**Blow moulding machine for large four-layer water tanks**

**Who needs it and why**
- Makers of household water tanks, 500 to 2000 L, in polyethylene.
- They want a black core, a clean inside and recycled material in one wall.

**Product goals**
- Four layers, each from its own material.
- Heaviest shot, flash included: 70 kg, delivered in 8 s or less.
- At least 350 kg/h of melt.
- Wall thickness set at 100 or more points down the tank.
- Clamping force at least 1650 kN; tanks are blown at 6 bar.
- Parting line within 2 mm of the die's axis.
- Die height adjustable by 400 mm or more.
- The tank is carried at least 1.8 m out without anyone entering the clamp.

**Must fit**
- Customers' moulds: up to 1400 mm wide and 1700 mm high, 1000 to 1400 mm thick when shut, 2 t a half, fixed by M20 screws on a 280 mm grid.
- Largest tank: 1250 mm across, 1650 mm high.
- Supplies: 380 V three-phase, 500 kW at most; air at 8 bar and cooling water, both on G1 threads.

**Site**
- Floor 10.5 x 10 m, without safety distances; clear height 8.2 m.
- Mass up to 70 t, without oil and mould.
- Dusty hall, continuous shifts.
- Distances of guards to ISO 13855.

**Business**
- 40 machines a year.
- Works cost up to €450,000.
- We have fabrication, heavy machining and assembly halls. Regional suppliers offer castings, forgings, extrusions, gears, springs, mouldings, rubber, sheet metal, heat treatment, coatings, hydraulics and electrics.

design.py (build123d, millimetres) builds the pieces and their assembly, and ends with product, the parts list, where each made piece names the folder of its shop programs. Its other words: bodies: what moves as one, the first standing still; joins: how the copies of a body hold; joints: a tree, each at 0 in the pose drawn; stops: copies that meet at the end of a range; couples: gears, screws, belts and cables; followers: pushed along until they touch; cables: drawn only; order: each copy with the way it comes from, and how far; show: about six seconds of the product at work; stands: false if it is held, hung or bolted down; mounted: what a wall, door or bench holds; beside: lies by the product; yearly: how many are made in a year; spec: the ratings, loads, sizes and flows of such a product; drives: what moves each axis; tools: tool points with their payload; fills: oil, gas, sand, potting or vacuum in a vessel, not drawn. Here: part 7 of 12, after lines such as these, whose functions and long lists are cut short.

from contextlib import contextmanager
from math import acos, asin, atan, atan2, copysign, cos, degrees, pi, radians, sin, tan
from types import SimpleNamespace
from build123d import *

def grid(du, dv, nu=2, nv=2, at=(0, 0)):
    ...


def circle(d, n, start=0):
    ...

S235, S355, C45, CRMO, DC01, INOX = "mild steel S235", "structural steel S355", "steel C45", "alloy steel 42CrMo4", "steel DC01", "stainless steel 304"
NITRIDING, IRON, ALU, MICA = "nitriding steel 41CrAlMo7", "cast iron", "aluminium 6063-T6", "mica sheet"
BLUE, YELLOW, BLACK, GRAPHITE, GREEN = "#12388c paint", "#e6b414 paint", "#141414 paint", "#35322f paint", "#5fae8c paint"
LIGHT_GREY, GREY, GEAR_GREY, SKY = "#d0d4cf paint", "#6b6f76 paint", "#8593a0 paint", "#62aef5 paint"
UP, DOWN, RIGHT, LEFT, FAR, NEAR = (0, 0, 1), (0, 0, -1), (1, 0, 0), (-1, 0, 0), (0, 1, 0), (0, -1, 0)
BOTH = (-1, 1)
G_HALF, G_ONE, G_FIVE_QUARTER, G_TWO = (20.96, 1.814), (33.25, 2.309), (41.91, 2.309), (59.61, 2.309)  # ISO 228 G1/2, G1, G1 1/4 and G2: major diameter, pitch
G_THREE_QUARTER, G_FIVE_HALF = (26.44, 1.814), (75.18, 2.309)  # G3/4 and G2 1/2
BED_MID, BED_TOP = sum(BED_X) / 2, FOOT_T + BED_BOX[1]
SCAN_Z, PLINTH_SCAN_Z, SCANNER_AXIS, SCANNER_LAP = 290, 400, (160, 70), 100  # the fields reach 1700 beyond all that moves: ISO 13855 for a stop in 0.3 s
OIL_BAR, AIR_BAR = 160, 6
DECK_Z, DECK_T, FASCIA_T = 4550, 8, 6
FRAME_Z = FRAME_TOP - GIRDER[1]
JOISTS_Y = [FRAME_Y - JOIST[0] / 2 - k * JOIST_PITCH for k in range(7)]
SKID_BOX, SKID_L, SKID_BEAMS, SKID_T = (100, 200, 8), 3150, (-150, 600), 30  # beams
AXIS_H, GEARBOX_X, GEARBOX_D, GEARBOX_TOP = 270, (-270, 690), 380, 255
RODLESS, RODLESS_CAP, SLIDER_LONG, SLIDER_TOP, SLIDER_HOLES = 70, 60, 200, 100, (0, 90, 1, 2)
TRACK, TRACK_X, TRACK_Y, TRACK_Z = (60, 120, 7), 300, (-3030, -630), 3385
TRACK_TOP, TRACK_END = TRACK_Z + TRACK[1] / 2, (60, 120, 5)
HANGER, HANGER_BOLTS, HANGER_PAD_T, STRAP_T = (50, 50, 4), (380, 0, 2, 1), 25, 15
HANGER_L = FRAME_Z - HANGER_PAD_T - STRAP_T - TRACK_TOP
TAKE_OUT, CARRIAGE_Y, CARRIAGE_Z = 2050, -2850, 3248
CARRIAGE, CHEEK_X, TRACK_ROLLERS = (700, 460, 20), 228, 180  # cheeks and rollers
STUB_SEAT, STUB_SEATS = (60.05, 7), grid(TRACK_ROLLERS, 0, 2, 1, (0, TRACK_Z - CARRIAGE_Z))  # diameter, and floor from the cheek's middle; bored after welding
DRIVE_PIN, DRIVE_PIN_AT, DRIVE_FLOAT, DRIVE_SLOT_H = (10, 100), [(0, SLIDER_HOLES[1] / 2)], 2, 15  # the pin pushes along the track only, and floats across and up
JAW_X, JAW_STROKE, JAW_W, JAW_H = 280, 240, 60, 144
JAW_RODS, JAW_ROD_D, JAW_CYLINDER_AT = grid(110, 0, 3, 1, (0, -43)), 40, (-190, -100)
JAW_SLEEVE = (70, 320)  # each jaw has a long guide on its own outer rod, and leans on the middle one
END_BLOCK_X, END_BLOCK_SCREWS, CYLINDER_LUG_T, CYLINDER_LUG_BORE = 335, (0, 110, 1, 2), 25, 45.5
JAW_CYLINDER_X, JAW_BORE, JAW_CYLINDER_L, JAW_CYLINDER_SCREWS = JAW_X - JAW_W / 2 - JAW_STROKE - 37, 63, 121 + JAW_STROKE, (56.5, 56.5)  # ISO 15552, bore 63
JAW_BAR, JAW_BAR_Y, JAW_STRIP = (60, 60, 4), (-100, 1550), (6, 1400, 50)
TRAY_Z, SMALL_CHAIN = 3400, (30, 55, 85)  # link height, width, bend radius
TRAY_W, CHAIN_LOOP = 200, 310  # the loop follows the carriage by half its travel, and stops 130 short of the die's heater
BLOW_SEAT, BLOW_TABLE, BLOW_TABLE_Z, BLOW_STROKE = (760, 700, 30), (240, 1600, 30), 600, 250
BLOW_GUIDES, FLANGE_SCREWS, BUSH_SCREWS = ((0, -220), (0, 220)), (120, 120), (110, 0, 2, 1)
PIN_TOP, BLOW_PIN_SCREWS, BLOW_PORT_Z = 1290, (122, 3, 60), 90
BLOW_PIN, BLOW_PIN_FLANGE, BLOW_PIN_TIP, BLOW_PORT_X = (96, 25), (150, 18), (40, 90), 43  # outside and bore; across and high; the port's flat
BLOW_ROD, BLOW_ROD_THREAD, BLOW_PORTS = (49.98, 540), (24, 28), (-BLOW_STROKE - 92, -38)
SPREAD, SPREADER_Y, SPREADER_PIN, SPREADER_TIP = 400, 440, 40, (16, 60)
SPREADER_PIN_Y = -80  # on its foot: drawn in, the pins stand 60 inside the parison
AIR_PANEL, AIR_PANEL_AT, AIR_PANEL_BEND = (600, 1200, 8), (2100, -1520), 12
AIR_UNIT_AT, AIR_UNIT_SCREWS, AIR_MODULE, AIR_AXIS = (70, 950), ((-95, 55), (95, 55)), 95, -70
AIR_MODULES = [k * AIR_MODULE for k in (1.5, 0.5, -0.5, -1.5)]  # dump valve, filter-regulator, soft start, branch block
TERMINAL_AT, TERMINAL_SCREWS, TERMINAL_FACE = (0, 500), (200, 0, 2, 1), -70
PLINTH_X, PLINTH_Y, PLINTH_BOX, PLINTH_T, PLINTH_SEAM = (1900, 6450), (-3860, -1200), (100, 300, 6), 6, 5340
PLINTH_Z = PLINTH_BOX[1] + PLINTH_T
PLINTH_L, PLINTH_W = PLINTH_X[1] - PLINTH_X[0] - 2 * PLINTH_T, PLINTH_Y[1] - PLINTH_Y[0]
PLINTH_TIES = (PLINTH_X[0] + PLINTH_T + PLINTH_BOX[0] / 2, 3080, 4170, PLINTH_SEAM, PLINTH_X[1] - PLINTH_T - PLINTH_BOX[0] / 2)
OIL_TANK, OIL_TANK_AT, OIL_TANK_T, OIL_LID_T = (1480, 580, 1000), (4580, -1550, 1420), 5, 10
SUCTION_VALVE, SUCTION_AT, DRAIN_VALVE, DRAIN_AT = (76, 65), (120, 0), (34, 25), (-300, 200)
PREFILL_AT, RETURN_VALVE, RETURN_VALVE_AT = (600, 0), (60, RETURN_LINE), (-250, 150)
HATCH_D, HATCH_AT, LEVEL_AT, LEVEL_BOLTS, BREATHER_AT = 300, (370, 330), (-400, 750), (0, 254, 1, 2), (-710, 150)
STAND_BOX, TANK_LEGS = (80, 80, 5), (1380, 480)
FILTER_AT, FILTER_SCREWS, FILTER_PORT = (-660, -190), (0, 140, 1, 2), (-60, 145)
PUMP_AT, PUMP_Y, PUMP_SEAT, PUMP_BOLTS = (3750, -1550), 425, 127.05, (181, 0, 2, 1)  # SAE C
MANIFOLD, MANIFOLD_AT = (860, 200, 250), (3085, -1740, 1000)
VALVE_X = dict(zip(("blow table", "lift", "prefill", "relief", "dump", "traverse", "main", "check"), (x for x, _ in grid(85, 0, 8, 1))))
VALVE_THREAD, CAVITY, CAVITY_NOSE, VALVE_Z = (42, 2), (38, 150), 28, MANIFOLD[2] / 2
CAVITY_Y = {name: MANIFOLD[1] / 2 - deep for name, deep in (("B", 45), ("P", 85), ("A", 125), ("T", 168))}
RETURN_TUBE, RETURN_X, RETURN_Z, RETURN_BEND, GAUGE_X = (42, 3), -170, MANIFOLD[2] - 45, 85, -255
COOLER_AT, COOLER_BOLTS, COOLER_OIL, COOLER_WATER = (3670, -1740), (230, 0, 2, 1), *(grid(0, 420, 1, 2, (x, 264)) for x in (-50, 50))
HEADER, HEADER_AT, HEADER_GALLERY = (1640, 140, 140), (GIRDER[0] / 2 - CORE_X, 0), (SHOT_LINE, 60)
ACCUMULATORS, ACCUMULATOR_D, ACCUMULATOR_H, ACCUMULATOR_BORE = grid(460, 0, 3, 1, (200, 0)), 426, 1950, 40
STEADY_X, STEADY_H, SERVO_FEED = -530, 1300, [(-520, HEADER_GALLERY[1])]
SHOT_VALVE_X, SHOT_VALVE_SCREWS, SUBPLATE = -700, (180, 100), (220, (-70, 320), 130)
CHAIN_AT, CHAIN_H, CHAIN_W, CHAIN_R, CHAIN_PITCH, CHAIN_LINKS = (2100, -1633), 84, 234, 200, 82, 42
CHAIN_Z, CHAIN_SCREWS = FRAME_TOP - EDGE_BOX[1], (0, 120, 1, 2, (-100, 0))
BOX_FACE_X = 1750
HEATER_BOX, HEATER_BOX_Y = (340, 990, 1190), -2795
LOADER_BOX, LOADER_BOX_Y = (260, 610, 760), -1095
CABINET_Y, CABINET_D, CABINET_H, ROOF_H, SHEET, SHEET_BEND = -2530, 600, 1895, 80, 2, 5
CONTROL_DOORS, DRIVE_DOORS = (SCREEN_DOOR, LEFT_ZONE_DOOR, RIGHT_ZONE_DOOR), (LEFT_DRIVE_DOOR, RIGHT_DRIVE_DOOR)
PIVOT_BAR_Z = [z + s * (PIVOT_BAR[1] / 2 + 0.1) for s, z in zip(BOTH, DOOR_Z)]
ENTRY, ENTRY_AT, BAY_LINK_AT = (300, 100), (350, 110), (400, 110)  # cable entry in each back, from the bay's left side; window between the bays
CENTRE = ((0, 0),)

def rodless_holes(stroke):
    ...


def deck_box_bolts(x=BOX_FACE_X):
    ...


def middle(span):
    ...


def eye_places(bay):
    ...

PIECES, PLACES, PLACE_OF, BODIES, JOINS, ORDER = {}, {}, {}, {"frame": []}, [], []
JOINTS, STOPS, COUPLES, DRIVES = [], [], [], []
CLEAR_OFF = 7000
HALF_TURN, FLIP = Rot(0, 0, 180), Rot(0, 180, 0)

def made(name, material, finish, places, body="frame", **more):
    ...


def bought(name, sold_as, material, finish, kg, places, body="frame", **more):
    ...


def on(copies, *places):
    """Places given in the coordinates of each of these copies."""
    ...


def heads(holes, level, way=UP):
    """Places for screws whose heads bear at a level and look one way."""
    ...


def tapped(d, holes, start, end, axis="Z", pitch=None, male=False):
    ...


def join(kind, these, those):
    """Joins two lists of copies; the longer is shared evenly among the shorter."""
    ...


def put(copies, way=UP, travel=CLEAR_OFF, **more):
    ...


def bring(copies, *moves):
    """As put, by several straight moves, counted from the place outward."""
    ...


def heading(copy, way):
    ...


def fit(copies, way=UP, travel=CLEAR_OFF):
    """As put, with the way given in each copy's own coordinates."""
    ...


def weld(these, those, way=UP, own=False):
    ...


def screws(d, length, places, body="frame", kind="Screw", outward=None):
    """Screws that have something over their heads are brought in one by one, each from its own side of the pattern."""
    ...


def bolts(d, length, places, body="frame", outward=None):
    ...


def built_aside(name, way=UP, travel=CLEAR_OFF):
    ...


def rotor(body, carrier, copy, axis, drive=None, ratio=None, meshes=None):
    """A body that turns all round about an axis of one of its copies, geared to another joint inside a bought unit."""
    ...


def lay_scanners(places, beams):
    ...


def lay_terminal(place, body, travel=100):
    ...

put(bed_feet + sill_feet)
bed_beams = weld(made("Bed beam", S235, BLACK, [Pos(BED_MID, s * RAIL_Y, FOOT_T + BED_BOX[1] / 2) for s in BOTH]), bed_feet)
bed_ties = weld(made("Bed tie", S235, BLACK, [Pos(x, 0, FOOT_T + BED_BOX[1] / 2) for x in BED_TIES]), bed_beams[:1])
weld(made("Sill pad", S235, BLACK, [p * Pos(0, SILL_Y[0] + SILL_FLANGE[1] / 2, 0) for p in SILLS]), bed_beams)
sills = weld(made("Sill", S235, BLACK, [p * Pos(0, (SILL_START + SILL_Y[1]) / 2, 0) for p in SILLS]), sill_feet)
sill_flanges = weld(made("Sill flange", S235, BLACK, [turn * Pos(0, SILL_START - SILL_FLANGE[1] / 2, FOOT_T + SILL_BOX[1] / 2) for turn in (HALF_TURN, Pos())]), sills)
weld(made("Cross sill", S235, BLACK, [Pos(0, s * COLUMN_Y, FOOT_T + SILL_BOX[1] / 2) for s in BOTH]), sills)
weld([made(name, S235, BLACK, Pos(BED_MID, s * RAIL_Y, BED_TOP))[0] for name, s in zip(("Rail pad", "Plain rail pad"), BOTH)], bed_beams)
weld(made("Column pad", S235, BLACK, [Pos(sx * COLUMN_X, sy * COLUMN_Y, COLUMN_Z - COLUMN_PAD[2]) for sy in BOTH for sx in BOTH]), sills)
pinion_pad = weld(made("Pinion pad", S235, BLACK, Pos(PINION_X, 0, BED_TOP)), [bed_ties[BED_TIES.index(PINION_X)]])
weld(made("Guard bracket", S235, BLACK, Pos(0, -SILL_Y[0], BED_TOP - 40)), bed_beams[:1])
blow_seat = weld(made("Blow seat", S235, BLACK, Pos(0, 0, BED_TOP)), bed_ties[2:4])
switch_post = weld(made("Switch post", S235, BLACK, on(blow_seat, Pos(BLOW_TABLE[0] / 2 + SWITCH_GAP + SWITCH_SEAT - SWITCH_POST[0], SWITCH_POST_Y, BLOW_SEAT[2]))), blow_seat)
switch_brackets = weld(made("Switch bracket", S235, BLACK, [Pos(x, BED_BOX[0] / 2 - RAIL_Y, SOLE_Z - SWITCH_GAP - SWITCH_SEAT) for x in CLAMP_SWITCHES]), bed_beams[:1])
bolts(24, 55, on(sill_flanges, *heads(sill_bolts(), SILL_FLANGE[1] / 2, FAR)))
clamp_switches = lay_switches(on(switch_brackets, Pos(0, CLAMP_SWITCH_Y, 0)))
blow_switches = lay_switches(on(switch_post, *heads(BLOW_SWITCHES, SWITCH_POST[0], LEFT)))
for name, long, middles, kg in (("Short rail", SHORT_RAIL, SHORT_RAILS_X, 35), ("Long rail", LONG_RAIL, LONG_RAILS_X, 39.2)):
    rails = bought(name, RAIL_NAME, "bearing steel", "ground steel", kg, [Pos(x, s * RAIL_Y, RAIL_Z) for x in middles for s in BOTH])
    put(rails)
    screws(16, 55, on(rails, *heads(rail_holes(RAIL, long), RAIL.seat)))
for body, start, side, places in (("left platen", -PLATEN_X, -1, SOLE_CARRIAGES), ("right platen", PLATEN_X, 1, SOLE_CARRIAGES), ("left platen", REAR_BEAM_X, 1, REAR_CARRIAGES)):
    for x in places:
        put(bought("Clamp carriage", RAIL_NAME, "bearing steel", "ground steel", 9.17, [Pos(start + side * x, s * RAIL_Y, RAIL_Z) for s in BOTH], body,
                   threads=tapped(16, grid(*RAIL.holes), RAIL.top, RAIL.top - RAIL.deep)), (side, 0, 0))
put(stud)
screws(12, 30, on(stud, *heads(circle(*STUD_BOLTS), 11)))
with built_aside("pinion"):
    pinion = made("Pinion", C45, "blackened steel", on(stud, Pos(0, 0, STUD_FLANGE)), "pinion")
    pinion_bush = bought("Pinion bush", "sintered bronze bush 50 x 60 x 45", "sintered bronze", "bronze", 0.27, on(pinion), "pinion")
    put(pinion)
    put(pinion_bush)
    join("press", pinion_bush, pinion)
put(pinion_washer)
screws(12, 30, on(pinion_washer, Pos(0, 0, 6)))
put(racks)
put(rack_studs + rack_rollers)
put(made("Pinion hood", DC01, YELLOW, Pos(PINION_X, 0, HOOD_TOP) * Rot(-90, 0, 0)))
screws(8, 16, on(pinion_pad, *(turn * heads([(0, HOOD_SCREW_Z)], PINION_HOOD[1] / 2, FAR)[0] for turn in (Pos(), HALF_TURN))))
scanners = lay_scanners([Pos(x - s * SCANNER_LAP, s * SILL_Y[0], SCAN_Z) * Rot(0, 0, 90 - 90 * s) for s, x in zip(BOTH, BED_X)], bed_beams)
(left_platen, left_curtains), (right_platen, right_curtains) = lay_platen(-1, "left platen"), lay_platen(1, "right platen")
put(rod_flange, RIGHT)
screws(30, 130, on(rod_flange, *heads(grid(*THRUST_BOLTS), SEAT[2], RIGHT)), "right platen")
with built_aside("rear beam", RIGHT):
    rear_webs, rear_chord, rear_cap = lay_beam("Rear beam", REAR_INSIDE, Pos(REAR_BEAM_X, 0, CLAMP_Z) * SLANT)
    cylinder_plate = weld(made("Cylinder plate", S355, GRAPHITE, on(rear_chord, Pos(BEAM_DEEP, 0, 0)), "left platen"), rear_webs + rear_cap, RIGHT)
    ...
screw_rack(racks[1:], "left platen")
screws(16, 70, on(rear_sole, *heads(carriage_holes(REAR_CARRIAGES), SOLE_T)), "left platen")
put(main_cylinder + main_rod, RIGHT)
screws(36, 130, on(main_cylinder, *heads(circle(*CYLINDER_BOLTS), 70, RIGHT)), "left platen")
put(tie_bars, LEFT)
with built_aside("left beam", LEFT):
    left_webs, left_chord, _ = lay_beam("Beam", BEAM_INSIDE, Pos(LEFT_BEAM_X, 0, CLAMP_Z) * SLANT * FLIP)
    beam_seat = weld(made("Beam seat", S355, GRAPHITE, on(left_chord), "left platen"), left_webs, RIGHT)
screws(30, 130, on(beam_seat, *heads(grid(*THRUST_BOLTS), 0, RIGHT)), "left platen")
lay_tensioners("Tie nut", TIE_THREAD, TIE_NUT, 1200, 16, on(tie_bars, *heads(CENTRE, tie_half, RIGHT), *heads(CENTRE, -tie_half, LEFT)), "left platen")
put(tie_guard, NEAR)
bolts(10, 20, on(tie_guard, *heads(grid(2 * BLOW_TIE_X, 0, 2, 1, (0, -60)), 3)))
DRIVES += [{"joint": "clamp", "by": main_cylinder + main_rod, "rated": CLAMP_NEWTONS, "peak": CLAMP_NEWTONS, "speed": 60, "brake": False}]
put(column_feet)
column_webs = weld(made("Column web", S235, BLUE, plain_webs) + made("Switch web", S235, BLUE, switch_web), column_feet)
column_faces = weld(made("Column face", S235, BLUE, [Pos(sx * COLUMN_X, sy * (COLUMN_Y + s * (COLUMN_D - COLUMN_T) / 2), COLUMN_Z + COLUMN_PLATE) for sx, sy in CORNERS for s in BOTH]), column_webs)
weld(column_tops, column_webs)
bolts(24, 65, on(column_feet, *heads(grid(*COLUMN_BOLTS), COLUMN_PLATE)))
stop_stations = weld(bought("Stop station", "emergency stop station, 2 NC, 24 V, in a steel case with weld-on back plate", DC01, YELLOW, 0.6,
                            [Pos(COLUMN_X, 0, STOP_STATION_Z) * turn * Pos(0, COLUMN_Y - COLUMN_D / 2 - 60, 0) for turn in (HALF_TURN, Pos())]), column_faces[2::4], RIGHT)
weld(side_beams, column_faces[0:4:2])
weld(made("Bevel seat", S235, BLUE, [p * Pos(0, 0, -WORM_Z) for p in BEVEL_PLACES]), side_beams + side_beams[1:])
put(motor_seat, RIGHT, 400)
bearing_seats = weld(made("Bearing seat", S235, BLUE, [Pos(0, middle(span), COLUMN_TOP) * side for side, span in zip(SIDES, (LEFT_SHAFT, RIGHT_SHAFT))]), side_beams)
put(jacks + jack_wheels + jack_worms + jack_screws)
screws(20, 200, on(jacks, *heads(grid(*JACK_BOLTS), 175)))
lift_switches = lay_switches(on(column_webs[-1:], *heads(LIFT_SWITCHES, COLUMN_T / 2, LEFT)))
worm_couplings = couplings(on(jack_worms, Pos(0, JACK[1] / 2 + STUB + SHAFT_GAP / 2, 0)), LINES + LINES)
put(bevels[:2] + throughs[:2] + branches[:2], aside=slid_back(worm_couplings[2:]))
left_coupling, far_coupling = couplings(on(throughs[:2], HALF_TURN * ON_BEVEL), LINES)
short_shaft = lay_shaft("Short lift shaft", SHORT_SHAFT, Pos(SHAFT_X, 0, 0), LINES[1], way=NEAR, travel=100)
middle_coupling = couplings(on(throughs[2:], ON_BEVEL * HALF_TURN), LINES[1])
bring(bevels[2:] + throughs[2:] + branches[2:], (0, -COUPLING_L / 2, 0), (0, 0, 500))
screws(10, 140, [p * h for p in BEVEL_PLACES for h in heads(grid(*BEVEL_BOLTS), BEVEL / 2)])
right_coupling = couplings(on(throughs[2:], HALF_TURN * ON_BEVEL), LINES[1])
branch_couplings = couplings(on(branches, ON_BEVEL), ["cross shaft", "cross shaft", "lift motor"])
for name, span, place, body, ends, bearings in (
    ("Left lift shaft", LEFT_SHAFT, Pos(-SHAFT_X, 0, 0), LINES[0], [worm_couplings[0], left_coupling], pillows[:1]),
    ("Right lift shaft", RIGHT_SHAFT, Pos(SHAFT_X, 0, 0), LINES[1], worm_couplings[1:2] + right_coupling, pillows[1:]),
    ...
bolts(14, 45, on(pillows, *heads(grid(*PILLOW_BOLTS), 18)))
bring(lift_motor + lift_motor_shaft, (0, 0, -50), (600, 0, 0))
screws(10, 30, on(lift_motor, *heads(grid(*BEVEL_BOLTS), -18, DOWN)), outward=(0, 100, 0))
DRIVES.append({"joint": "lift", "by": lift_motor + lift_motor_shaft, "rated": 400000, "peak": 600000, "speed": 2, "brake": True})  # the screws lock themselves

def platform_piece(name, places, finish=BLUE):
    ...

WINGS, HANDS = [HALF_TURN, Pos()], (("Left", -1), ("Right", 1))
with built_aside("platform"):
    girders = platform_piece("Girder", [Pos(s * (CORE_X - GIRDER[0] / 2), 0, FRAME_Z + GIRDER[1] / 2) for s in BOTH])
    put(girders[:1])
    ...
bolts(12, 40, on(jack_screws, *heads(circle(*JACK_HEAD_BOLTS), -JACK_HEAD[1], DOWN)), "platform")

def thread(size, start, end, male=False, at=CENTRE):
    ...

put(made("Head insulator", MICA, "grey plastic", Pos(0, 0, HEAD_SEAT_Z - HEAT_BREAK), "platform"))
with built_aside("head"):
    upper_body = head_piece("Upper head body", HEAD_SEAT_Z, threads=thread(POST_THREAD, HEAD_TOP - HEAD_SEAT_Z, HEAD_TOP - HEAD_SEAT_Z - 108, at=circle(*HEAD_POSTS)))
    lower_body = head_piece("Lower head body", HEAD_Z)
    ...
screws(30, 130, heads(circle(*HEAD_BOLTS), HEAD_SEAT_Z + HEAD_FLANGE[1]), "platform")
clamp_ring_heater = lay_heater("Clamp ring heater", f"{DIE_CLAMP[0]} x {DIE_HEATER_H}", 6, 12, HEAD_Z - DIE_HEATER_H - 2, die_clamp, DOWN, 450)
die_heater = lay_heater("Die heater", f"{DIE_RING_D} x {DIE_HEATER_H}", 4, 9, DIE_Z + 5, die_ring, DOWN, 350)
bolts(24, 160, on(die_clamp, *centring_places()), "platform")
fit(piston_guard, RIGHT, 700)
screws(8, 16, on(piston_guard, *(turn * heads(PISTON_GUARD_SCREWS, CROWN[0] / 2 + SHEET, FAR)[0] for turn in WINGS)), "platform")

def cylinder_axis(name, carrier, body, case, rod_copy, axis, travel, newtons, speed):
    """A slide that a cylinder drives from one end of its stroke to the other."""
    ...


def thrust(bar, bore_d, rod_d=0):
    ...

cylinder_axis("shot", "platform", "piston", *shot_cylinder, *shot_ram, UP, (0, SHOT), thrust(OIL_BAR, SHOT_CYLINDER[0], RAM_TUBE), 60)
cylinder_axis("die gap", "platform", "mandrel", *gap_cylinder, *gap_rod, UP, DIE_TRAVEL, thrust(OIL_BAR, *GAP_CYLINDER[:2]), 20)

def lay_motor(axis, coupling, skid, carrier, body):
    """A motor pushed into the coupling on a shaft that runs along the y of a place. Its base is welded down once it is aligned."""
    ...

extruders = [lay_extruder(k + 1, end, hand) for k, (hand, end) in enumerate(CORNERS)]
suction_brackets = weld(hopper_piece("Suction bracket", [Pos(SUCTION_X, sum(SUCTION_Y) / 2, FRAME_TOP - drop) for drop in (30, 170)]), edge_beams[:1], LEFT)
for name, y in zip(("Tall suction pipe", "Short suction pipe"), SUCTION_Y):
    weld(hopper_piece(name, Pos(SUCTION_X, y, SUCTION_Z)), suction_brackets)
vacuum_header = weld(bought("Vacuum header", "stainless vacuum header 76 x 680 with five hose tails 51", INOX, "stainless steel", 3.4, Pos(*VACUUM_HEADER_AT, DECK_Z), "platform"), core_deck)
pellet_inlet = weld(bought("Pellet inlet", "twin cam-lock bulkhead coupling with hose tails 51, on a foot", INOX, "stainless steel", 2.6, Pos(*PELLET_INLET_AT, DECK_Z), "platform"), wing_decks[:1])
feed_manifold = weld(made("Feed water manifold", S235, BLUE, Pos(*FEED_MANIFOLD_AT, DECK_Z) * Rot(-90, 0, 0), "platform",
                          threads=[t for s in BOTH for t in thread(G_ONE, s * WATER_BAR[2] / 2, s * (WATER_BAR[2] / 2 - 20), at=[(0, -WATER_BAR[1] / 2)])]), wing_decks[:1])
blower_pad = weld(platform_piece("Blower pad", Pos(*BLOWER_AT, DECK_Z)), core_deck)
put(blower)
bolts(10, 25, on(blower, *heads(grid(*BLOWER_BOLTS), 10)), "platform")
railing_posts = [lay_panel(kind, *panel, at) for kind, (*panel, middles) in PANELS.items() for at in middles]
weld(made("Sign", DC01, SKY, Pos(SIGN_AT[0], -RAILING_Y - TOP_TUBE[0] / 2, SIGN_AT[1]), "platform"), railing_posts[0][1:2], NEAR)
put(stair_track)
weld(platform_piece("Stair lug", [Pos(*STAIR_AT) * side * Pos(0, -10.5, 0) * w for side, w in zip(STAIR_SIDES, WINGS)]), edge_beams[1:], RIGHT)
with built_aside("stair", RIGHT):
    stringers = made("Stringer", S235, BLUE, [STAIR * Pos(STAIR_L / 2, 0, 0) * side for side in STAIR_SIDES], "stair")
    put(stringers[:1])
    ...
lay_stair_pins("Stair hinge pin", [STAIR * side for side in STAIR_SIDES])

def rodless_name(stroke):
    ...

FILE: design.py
def lay_rodless(name, stroke, place, carrier, body):
    """The slider stands at the cylinder's -y end."""
    barrel = bought(f"{name} cylinder", rodless_name(stroke), ALU, "aluminium", 3 + stroke / 140, place, carrier)
    slider = bought(f"{name} slider", rodless_name(stroke), ALU, "aluminium", 2.2, place * Pos(0, -stroke / 2, 0), body, threads=tapped(8, grid(*SLIDER_HOLES), SLIDER_TOP, SLIDER_TOP - 20))
    fit(barrel + slider)
    cylinder_axis(body, carrier, body, *barrel, *slider, heading(barrel[0], FAR), (0, stroke), thrust(AIR_BAR, 50), 400)
    return barrel, slider


def carriage_piece(name, places, finish=BLUE):
    return made(name, S235, finish, places, "take-out")


JAWS, JAW_NAME = ["left jaw", "right jaw"], "air cylinder ISO 15552, 63 x 240, cushioned, with reed switches"
TRACK_ROLLER_NAME, TRACK_ROLLER_BODIES = "combined track roller 105 on a weld-on stub", [f"track roller {k}" for k in (1, 2, 3, 4)]
hanger_pads = platform_piece("Hanger pad", [Pos(0, -y, FRAME_Z) for y in JOISTS_Y[-3:]])
put(hanger_pads, DOWN, 100)
join("weld", hanger_pads, joists[3:5] + end_joists[1:2])

with built_aside("take-out"):
    tracks = platform_piece("Track", [Pos(s * TRACK_X, sum(TRACK_Y) / 2, TRACK_Z) * Rot(0, 0, 90 * s) for s in BOTH])
    put(tracks)
    travel_mid = CARRIAGE_Y + TAKE_OUT / 2
    track_straps = weld(platform_piece("Track strap", [Pos(0, travel_mid + y, TRACK_TOP) for _, y in rodless_holes(TAKE_OUT)[:2]]), tracks[:1])
    join("weld", track_straps, tracks[1:])
    weld(platform_piece("Track end", Pos(0, TRACK_Y[0] - TRACK_END[0] / 2, TRACK_Z)), tracks, NEAR)
    hangers = weld(platform_piece("Hanger", [Pos(s * (TRACK_X - TRACK[0] / 2), -y, TRACK_TOP + HANGER_L / 2) for y in JOISTS_Y[-3:] for s in BOTH], GRAPHITE), 3 * tracks)
    hanger_straps = weld(platform_piece("Hanger strap", on(hanger_pads, Pos(0, 0, -HANGER_PAD_T)), GRAPHITE), hangers)
    upper_terminal = lay_terminal(on(hanger_straps[:1], Pos(0, 0, -STRAP_T) * Rot(90, 0, 0)), "platform", 800)
    tray = weld(platform_piece("Chain tray", Pos(TRACK_X, travel_mid, TRAY_Z)), tracks[1:], RIGHT)
    take_out_chain = bought("Take out chain", "plastic drag chain 20 x 40 inside, R 100, travel 2050", "PA6-GF30", "black plastic", 1.8, on(tray, Pos(TRAY_W - 35, 0, 0)), "platform")
    put(take_out_chain, RIGHT)
    screws(6, 12, on(take_out_chain, Pos(0, -20, 6)), "platform")
    ORDER[-1]["travel"] += SMALL_CHAIN[0]
    take_out_cylinder, take_out_slider = lay_rodless("Take out", TAKE_OUT, Pos(0, travel_mid, TRACK_TOP) * FLIP, "platform", "take-out")
    screws(8, 80, on(take_out_cylinder, *heads(rodless_holes(TAKE_OUT), RODLESS)), "platform")
    with built_aside("carriage", FAR):
        carriage = carriage_piece("Carriage plate", Pos(0, CARRIAGE_Y, CARRIAGE_Z), "zinc steel")
        put(carriage)
        cheeks = weld(carriage_piece("Carriage cheek", on(carriage, *[w * Pos(CHEEK_X, 0, 0) for w in WINGS])), carriage)
        weld(carriage_piece("Carriage driver", on(carriage)), carriage)
        weld(carriage_piece("Cylinder lug", on(carriage, *WINGS)), carriage, DOWN)
        stubs = weld(bought("Track roller stub", TRACK_ROLLER_NAME, S355, "steel", 0.9, on(cheeks, *[Pos(STUB_SEAT[1], y, z) for y, z in STUB_SEATS]), "take-out"), cheeks, RIGHT, True)
        track_rollers = bought("Track roller", TRACK_ROLLER_NAME, "steel", "steel", 2, on(stubs), TRACK_ROLLER_BODIES)
        for step, pair in zip(ORDER[-2:], (track_rollers[:2], track_rollers[2:])):
            step["put"] += pair
        weld(carriage_piece("Chain arm", on(carriage, Pos(0, 0, CARRIAGE[2])), GREY), carriage)
        with built_aside("jaws", DOWN):
            put(made("Jaw guide rod", "hardened shaft steel", "chrome", on(carriage, *[Pos(0, y, z) for y, z in JAW_RODS]), "take-out"))
            jaw_bars = []
            for s, turn, body in zip(BOTH, WINGS, JAWS):
                with built_aside(body, (s, 0, 0)):
                    carrier = made("Jaw carrier", S235, BLUE, on(carriage, turn * Pos(JAW_X, 0, 0)), body, threads=tapped(16, [JAW_CYLINDER_AT], -JAW_W / 2, JAW_W / 2, "X", 1.5))
                    put(carrier)
                    bar_z = -JAW_H - JAW_BAR[1] / 2
                    jaw_bars += weld(made("Jaw bar", S235, GRAPHITE, on(carriage, Pos(s * JAW_X, sum(JAW_BAR_Y) / 2, bar_z)), body), carrier, DOWN)
                    strip_at = Pos(s * (JAW_X - (JAW_BAR[0] + JAW_STRIP[0]) / 2), JAW_BAR_Y[1] - JAW_STRIP[1] / 2, bar_z)
                    weld(made("Jaw strip", S235, GRAPHITE, on(carriage, strip_at), body), jaw_bars[-1:], DOWN)
                    sleeve = weld(made("Jaw sleeve", S235, BLUE, on(carrier, Pos(0, *JAW_RODS[0])), body), carrier, LEFT, True)
                    *bushes, end_bush = bought("Jaw bush", "sintered bronze bush 40 x 50 x 60", "sintered bronze", "bronze", 0.3,
                                               on(carrier, *[Pos(0, y, z) for y, z in JAW_RODS[:2]]) + on(sleeve, Pos(-JAW_SLEEVE[1], 0, 0)), body)
                    fit(bushes, RIGHT)
                    fit([end_bush], LEFT)
                    join("press", bushes + [end_bush], 2 * carrier + sleeve)
            rod_blocks = carriage_piece("Rod block", on(carriage, *[w * Pos(END_BLOCK_X, 0, 0) for w in WINGS]))
            fit(rod_blocks, RIGHT)
        screws(12, 40, on(rod_blocks, *heads(grid(*END_BLOCK_SCREWS), CARRIAGE[2])), "take-out")
        jaw_cylinders = bought("Jaw cylinder", JAW_NAME, ALU, "aluminium", 2.5, on(carriage, *[w * Pos(JAW_CYLINDER_X, *JAW_CYLINDER_AT) for w in WINGS]), "take-out",
                               threads=tapped(8, grid(*JAW_CYLINDER_SCREWS), 0, -16, "X"))
        jaw_rods = bought("Jaw cylinder rod", JAW_NAME, C45, "chrome", 0.9, on(jaw_cylinders), JAWS, threads=tapped(16, CENTRE, 37 + JAW_STROKE, 69 + JAW_STROKE, "X", 1.5, True))
        fit(jaw_cylinders + jaw_rods, LEFT)
        screws(8, 40, on(jaw_cylinders, *heads(grid(*JAW_CYLINDER_SCREWS)[::-1], CYLINDER_LUG_T, RIGHT)), "take-out", outward=(0, 100, 0))
    put(bought("Drive pin", "shoulder screw ISO 7379 10 x 100, M8", "steel", "blackened steel", 0.075, on(take_out_slider, *heads(DRIVE_PIN_AT, SLIDER_TOP)), "take-out",
               threads=tapped(8, CENTRE, 0, -13, male=True)), DOWN, 120)
bring(ORDER.pop()["put"], (0, 0, -300), (0, -CLEAR_OFF, 0))
bolts(16, 35, on(hanger_straps, *heads(grid(*HANGER_BOLTS), -STRAP_T, DOWN)), "platform", outward=(0, 150, 0))
for body, roller in zip(TRACK_ROLLER_BODIES, track_rollers):
    rotor(body, "take-out", roller, RIGHT)
for s, body, case, jaw_rod in zip(BOTH, JAWS, jaw_cylinders, jaw_rods):
    cylinder_axis(body, "take-out", body, case, jaw_rod, (-s, 0, 0), (0, JAW_STROKE), thrust(AIR_BAR, JAW_BORE, 20), 200)

# Blow unit
BLOW_NAME = "hydraulic cylinder 63 x 36 x 250, square front flange, 160 bar"
blow_cylinder = bought("Blow cylinder", BLOW_NAME, "steel", GRAPHITE, 14, on(blow_seat, Pos(0, 0, BLOW_SEAT[2])))
ROD_SHOULDER = BLOW_TABLE_Z - BED_TOP - BLOW_SEAT[2]
blow_rod = bought("Blow cylinder rod", BLOW_NAME, C45, "chrome", 4.8, on(blow_cylinder), "blow table", threads=tapped(24, CENTRE, ROD_SHOULDER, ROD_SHOULDER + 28, male=True))
put(blow_cylinder + blow_rod, UP, 500)
guide_bushes = bought("Guide bush", "flanged graphite-bronze guide bush 50 x 80 x 150", "bronze CuAl10", "bronze", 4.6, on(blow_cylinder, *heads(BLOW_GUIDES, 0)))
put(guide_bushes, UP, 400)
screws(12, 40, on(blow_cylinder, *heads(grid(*FLANGE_SCREWS), 20)) + on(guide_bushes, *heads(grid(*BUSH_SCREWS), 20)))
cylinder_axis("blow table", "frame", "blow table", *blow_cylinder, *blow_rod, UP, (0, BLOW_STROKE), thrust(OIL_BAR, 63), 80)
with built_aside("blow table", UP, 600):
    blow_table = made("Blow table", S235, GRAPHITE, Pos(0, 0, BLOW_TABLE_Z), "blow table", threads=tapped(24, CENTRE + BLOW_GUIDES, 0, BLOW_TABLE[2]))
    put(blow_table)
    put(made("Blow guide rod", C45, "chrome", on(blow_table, *heads(BLOW_GUIDES, 0)), "blow table", threads=tapped(BLOW_ROD_THREAD[0], CENTRE, 6, BLOW_ROD_THREAD[1], male=True)), DOWN)
    blow_pin = made("Blow pin", C45, "chrome", on(blow_table, Pos(0, 0, BLOW_TABLE[2])), "blow table", threads=tapped(G_ONE[0], [(0, BLOW_PORT_Z)], BLOW_PORT_X, BLOW_PORT_X - 19, "X", G_ONE[1]))
    put(blow_pin)
    screws(10, 35, on(blow_pin, *heads(circle(*BLOW_PIN_SCREWS), 18)), "blow table")
    blow_elbow = bought("Blow elbow", "swivel elbow G1 with hose tail 25 and clip", "brass CW617N", "brass", 0.6, on(blow_pin, Pos(BLOW_PORT_X, 0, BLOW_PORT_Z)), "blow table",
                        threads=tapped(G_ONE[0], CENTRE, 0, -16, "X", G_ONE[1], True))
    put(blow_elbow, RIGHT, 100)
    spreaders = []
    for turn, body in zip(WINGS, ("near spreader", "far spreader")):
        barrel, slider = lay_rodless("Spreader", SPREAD, on(blow_pin, turn * Pos(0, SPREADER_Y, 0))[0], "blow table", body)
        spreaders += barrel
        screws(8, 80, on(barrel, *heads(rodless_holes(SPREAD), RODLESS)), "blow table")
        with built_aside(body):
            foot = made("Spreader foot", S235, "zinc steel", on(slider, Pos(0, 0, SLIDER_TOP)), body)
            put(foot)
            weld(made("Spreader pin", S235, "zinc steel", on(foot, Pos(0, SPREADER_PIN_Y, 15)), body), foot)
        screws(8, 30, on(foot, *heads(grid(*SLIDER_HOLES), 15)), body)


# Plinth
plinth_mid = Pos(sum(PLINTH_X) / 2, sum(PLINTH_Y) / 2, PLINTH_BOX[1] / 2)
plinth_beams = made("Plinth beam", S235, BLACK, [plinth_mid * Pos(0, s * (PLINTH_W - PLINTH_BOX[0]) / 2, 0) for s in BOTH])
with built_aside("plinth", NEAR):
    put(plinth_beams[:1])
    plinth_ties = weld(made("Plinth tie", S235, BLACK, [Pos(x, middle(PLINTH_Y), PLINTH_BOX[1] / 2) for x in PLINTH_TIES]), plinth_beams[:1])
    weld(plinth_beams[1:], plinth_ties)
    weld(made("Plinth end", S235, BLACK, [plinth_mid * Pos(s * (PLINTH_L + PLINTH_T) / 2, 0, 0) for s in BOTH]), plinth_ties[::4])
    plinth_decks = [weld(made(name, S235, "#5e5047 paint", Pos(x, PLINTH_Y[0], PLINTH_BOX[1])), plinth_beams) for name, x in (("Long plinth deck", PLINTH_X[0]), ("Short plinth deck", PLINTH_SEAM))]
    join("weld", sum(plinth_decks, []), [plinth_ties[PLINTH_TIES.index(PLINTH_SEAM)]])
    weld(made("Chain trough", S235, BLACK, Pos(CHAIN_AT[0] + CHAIN_R, CHAIN_AT[1], PLINTH_Z)), plinth_decks[0])
    air_panel = weld(made("Air panel", S235, BLACK, Pos(*AIR_PANEL_AT, PLINTH_Z) * Rot(0, 0, -90)), plinth_decks[0])
scanners = scanners + lay_scanners(Pos(PLINTH_X[1] - 3 * SCANNER_LAP, PLINTH_Y[1], PLINTH_SCAN_Z), plinth_beams[1:])  # watches the plinth behind the cabinet

# Air
with built_aside("air service", LEFT, 200):
    air_unit = bought("Air service unit", "air service unit G1 with lockable dump valve, filter-regulator, gauge, soft start and branch block, 6000 L/min", ALU, "grey paint", 6.2,
                      on(air_panel, Pos(AIR_UNIT_AT[0], 0, AIR_UNIT_AT[1])),
                      threads=tapped(G_ONE[0], [(AIR_MODULES[0], AIR_AXIS)], -40, -21, pitch=G_ONE[1]) + tapped(G_ONE[0], [(AIR_AXIS, 0)], -2 * AIR_MODULE, 19 - 2 * AIR_MODULE, "X", G_ONE[1]))
    blow_valve = bought("Blow valve", "3/2 poppet air valve G1, vented at rest, with silencer and hose tail 25, 24 V 5 W", ALU, "aluminium", 1.9, on(air_unit, Pos(-2 * AIR_MODULE, AIR_AXIS, 0)),
                        threads=tapped(G_ONE[0], CENTRE, 0, 16, "X", G_ONE[1], True))
    put(air_unit)
    fit(blow_valve, LEFT, 100)
screws(8, 16, on(air_unit, *heads(AIR_UNIT_SCREWS, -4, NEAR)))
lower_terminal = lay_terminal(on(air_panel, Pos(TERMINAL_AT[0], 0, TERMINAL_AT[1])), "frame")

# Power pack
PUMP_NAME, PUMP = "variable axial piston pump 100 cm3, SAE C, set to 160 bar", Pos(*PUMP_AT, PLINTH_Z + SKID_T + AXIS_H) * Rot(0, 0, -90)
pump_skid = weld(made("Pump skid", S235, GREY, PUMP), plinth_decks[0])
weld(made("Pump bracket", S235, GREY, PUMP), pump_skid)
manifold_legs = weld(made("Manifold leg", S235, GREY, heads(grid(MANIFOLD[0] - STAND_BOX[0], 0, 2, 1, MANIFOLD_AT[:2]), (MANIFOLD_AT[2] + PLINTH_Z) / 2)), plinth_decks[0])
oil_manifold = weld(made("Oil manifold", S355, GREY, Pos(*MANIFOLD_AT),
                         threads=tapped(VALVE_THREAD[0], [(x, VALVE_Z) for x in VALVE_X.values()], MANIFOLD[1] / 2, MANIFOLD[1] / 2 - 26, "Y", VALVE_THREAD[1])), manifold_legs)
pump = bought("Pump", PUMP_NAME, IRON, GRAPHITE, 43, PUMP)
pump_shaft = bought("Pump shaft", PUMP_NAME, C45, "steel", 2, PUMP, "pump")
put(pump + pump_shaft, LEFT, 100)
bolts(16, 35, on(pump, *heads(grid(*PUMP_BOLTS), PUMP_Y - 18, NEAR)))
pump_motor = lay_motor(PUMP, bought("Pump coupling", "jaw coupling size 65 with keyed bores 31.75 and 60", "steel", "steel", 13, PUMP, "pump"), pump_skid, "frame", "pump")
rotor("pump", "frame", pump_shaft[0], FAR)
DRIVES.append({"joint": "pump", "by": pump_motor, "rated": 290, "peak": 600, "speed": 8880, "brake": False})
tank_legs = weld(made("Tank leg", S235, GREY, heads(grid(*TANK_LEGS, at=OIL_TANK_AT[:2]), (OIL_TANK_AT[2] + PLINTH_Z) / 2)), plinth_decks[0])
with built_aside("oil tank"):
    oil_tank = made("Oil tank shell", S235, GREY, Pos(*OIL_TANK_AT))
    put(oil_tank)
    tank_front = weld(made("Oil tank front", S235, GREY, on(oil_tank, Pos(0, OIL_TANK[1] / 2, 0))), oil_tank)
    tank_ends = weld(made("Oil tank end", S235, GREY, on(oil_tank, *[Pos(s * (OIL_TANK[0] + OIL_TANK_T) / 2, 0, 0) for s in BOTH])), oil_tank)
    weld(made("Oil tank baffle", S235, GREY, on(oil_tank)), oil_tank + tank_front)
    join("weld", tank_ends, tank_front)
    oil_lid = weld(made("Oil tank lid", S235, GREY, on(oil_tank, Pos(0, 0, OIL_TANK[2]))), oil_tank + tank_front + tank_ends)
    suction_valve, prefill_valve = weld(bought("Suction valve", "weld-end ball valve DN 65 with hose tail and clip", "steel", GREY, 5, on(oil_tank, *heads((SUCTION_AT, PREFILL_AT), 0))), oil_tank, DOWN)
    return_valve = weld(bought("Return valve", "weld-end ball valve DN 50 with hose tail and clip, locked open", "steel", GREY, 3.2,
                               on(tank_front, Pos(RETURN_VALVE_AT[0], 0, RETURN_VALVE_AT[1]) * Rot(90, 0, 0))), tank_front, FAR)
    weld(bought("Drain valve", "weld-end ball valve DN 25", "steel", GREY, 1, on(oil_tank, Pos(*DRAIN_AT, 0))), oil_tank, DOWN)
    weld(bought("Tank hatch", "weld-on inspection hatch 300, with gasket and bolted cover", "steel", GREY, 11, on(tank_front, Pos(HATCH_AT[0], 0, HATCH_AT[1]))), tank_front, FAR)
    put(bought("Level gauge", "oil level gauge 254 with thermometer and banjo bolts M10", "PA6", "black plastic", 0.3, on(tank_front, Pos(LEVEL_AT[0], 0, LEVEL_AT[1])),
               threads=tapped(10, grid(*LEVEL_BOLTS), 0, -12, "Y", male=True)), FAR, 100)
    put(bought("Breather", "filler breather G1, 10 micron", "PA6", "black plastic", 0.15, on(oil_lid, Pos(*BREATHER_AT, OIL_LID_T)), threads=thread(G_ONE, 0, -14, True)))
join("weld", oil_tank, tank_legs)
with built_aside("return line"):
    return_filter = bought("Return filter", "tank-top return filter 600 L/min, with cutting-ring union 42", "steel", GREY, 9, on(oil_lid, Pos(*FILTER_AT, OIL_LID_T)))
    return_pipe = made("Return pipe", S235, GRAPHITE, on(oil_manifold, Pos(RETURN_X, 0, MANIFOLD[2])))
    put(return_filter)
    put(return_pipe, LEFT)
join("crimp", return_pipe, return_filter)
join("weld", return_pipe, oil_manifold)
bolts(10, 20, on(return_filter, *heads(grid(*FILTER_SCREWS), 10)))
oil_valves = [valve for name, sold_as, kg, seats in (
    ("Oil valve", "proportional 4/3 cartridge valve M42 x 2, shut at rest, 24 V 30 W", 2.9, ("blow table", "lift", "prefill", "traverse", "main")),
    ("Dump valve", "2/2 cartridge valve M42 x 2, open at rest, 24 V 30 W", 2.2, ["dump"]),
    ("Relief valve", "cartridge relief valve M42 x 2, set to 175 bar", 1.6, ["relief"]),
    ("Check valve", "cartridge check valve M42 x 2", 1.1, ["check"]),
) for valve in bought(name, sold_as, "steel", "blackened steel", kg, on(oil_manifold, *[Pos(VALVE_X[seat], MANIFOLD[1] / 2, VALVE_Z) for seat in seats]),
                      threads=tapped(VALVE_THREAD[0], CENTRE, 0, -22, "Y", VALVE_THREAD[1], True))]
put(oil_valves, FAR, CAVITY[1] + 10)
put(bought("Oil gauge", "glycerine pressure gauge 100, G1/2, 250 bar", INOX, "stainless steel", 0.8, on(oil_manifold, Pos(GAUGE_X, CAVITY_Y["P"], MANIFOLD[2])), threads=thread(G_HALF, 0, -14, True)), UP, 100)
oil_cooler = bought("Oil cooler", "brazed plate oil cooler 15 kW with bypass valve, on a foot", INOX, "stainless steel", 24, Pos(*COOLER_AT, PLINTH_Z) * HALF_TURN,
                    threads=tapped(G_ONE[0], COOLER_WATER, -115, -96, "Y", G_ONE[1]))
put(oil_cooler, NEAR)
bolts(8, 10, on(oil_cooler, *heads(grid(*COOLER_BOLTS), 4)))

# Shot station: the accumulators stand beside the head, so that only the pump's flow has to come up from the power pack
header = weld(made("Accumulator header", S355, GREY, Pos(*HEADER_AT, DECK_Z) * Rot(0, 0, -90), "platform",
                   threads=thread(G_TWO, HEADER[2], HEADER[2] - 35, at=ACCUMULATORS) + tapped(G_FIVE_HALF[0], [(0, HEADER_GALLERY[1])], -HEADER[0] / 2, 30 - HEADER[0] / 2, "X", G_FIVE_HALF[1])), core_deck)
steady_post = weld(platform_piece("Steady post", on(header, Pos(STEADY_X, 0, HEADER[2] + STEADY_H / 2)), GREY), header)
weld(platform_piece("Accumulator steady", on(header, Pos(0, 0, HEADER[2] + STEADY_H)), GREY), steady_post)
put(bought("Accumulator", "bladder accumulator 200 L with G2 nipple, nitrogen 110 bar", "steel", GRAPHITE, 430, on(header, *heads(ACCUMULATORS, HEADER[2])), "platform", threads=thread(G_TWO, 0, -30, True)))
shot_valve = bought("Shot valve", "pilot-operated proportional 3/3 valve NG40 on its subplate, 1500 L/min, shut at rest, 24 V 40 W", IRON, GRAPHITE, 120, on(header, Pos(SHOT_VALVE_X, 0, HEADER[2])), "platform")
put(shot_valve)
screws(16, 160, on(shot_valve, *heads(grid(*SHOT_VALVE_SCREWS), SUBPLATE[2])), "platform")
safety_block = bought("Safety block", "accumulator safety block DN 32 with union nipple G2 1/2: inlet sequence valve set to 150 bar, inlet check valve, lockable shut-off, relief 180 bar, hand and solenoid dump 24 V 30 W, gauge",
                      "steel", GRAPHITE, 24, on(header, Pos(-HEADER[0] / 2, 0, HEADER_GALLERY[1])), "platform", threads=tapped(G_FIVE_HALF[0], CENTRE, 0, 25, "X", G_FIVE_HALF[1], True))
bring(safety_block, (0, 30, 0), (0, 0, CLEAR_OFF))

# Cable chain and the boxes on the platform
chain_bracket = platform_piece("Chain bracket", Pos(*CHAIN_AT, CHAIN_Z))
put(chain_bracket, DOWN, 100)
join("weld", chain_bracket, edge_beams[1:])
cable_chain = bought("Cable chain", "hanging plastic drag chain 56 x 200 inside, R 200, 3900 long", "PA6-GF30", "black plastic", 22, on(chain_bracket), "platform")
put(cable_chain)
bolts(10, 20, on(cable_chain, *heads(grid(*CHAIN_SCREWS), 10)), "platform")
HEATER_BOX_NAME = "steel enclosure 1000 x 1200 x 350, IP54, with heater relays, fuses, sensor terminals, eight-loop temperature module, emergency stop and alarm beacon"
heater_box = bought("Heater box", HEATER_BOX_NAME, DC01, LIGHT_GREY, 110, Pos(BOX_FACE_X, HEATER_BOX_Y, DECK_Z), "platform")
beacon = bought("Beacon", HEATER_BOX_NAME, "PC", "#c0281e plastic", 0.3, on(heater_box, Pos(-70, 250, HEATER_BOX[2])), "platform")
deck_stop = bought("Deck stop button", HEATER_BOX_NAME, "PA6", "#c0281e plastic", 0.05, on(heater_box, Pos(-HEATER_BOX[0] / 2, HEATER_BOX[1] / 2, HEATER_BOX[2] - 120) * HALF_TURN), "platform")  # toward the stair
put(heater_box + beacon + deck_stop)
loader_box = bought("Loader box", "steel enclosure 600 x 760 x 260, IP54, with loader control", DC01, LIGHT_GREY, 40, Pos(BOX_FACE_X, LOADER_BOX_Y, DECK_Z), "platform")
put(loader_box)
bolts(8, 12, heads(deck_box_bolts(), DECK_Z + 4), "platform")


# Control cabinet
CABINET, LOCK_NAME, SHOOT_BOLT_NAME = Pos(0, CABINET_Y, PLINTH_Z), "snap-in swing handle lock 30 x 130 with cam", "weld-on shoot bolt 10 with spring detent"
DOOR_NAMES = dict(zip(CONTROL_DOORS + DRIVE_DOORS, ("Screen door", "Left zone door", "Right zone door", "Left drive door", "Right drive door")))


def on_front(places, y=0):
    return [CABINET * Pos(x, y, z) for x, z in places]


def snap_in(copies, holder):
    put(copies, NEAR, 150)
    join("snap", copies, holder)
    return copies

def lay_bay(name, bay, doors):
    def piece(what, places=None, finish=LIGHT_GREY, material=DC01):
        return made(f"{name} {what}", material, finish, places or on_front([(middle(bay), 0)]))

    with built_aside(name.lower(), NEAR, 1500):
        shell = piece("shell")
        put(shell)
        weld(piece("floor"), shell, NEAR)
        weld(piece("panel", material=S235), shell, NEAR)
        bars = piece("pivot bar", on_front([(middle(bay), z) for z in PIVOT_BAR_Z]), material=S235)
        front = weld(piece("front"), shell, NEAR)
        weld(bars, front)
        rebate = weld(piece("rebate"), bars + shell)
        weld(piece("roof bar", material=S235), shell)
        entry = bought("Cable entry", "snap-in cable entry frame 300 x 100 with brush seal and strain relief", "PA6 V0", "black plastic", 0.2, on_front([(bay[0] + ENTRY_AT[0], ENTRY_AT[1])], CABINET_D)[0] * HALF_TURN)
        put(entry, FAR, 150)
        join("snap", entry, shell)
    return dict.fromkeys(doors, (front, rebate))


def lay_roof(name, bay):
    roof = made(f"{name} roof", DC01, LIGHT_GREY, on_front([(middle(bay), 0)]))
    put(roof, UP, 500)
    put(bought("Roof eye", "lifting eye bolt M12", "steel C15", "zinc steel", 0.18, on(roof, *heads(eye_places(bay), CABINET_H + ROOF_H)), threads=tapped(12, CENTRE, 0, -20.5, male=True)), UP, 100)


def lay_device(name, sold_as, finish, places, body):
    devices = bought(name, sold_as, "PA6", finish, 0.05, on_front(places), body, threads=tapped(22, CENTRE, 0, 20, "Y", 1.5, True))
    put(devices, NEAR, 100)
    put(bought("Device nut", "ring nut M22 x 1.5", "PA6", "black plastic", 0.003, on(devices), body, threads=tapped(22, CENTRE, SHEET, SHEET + 8, "Y", 1.5)), FAR, 100)
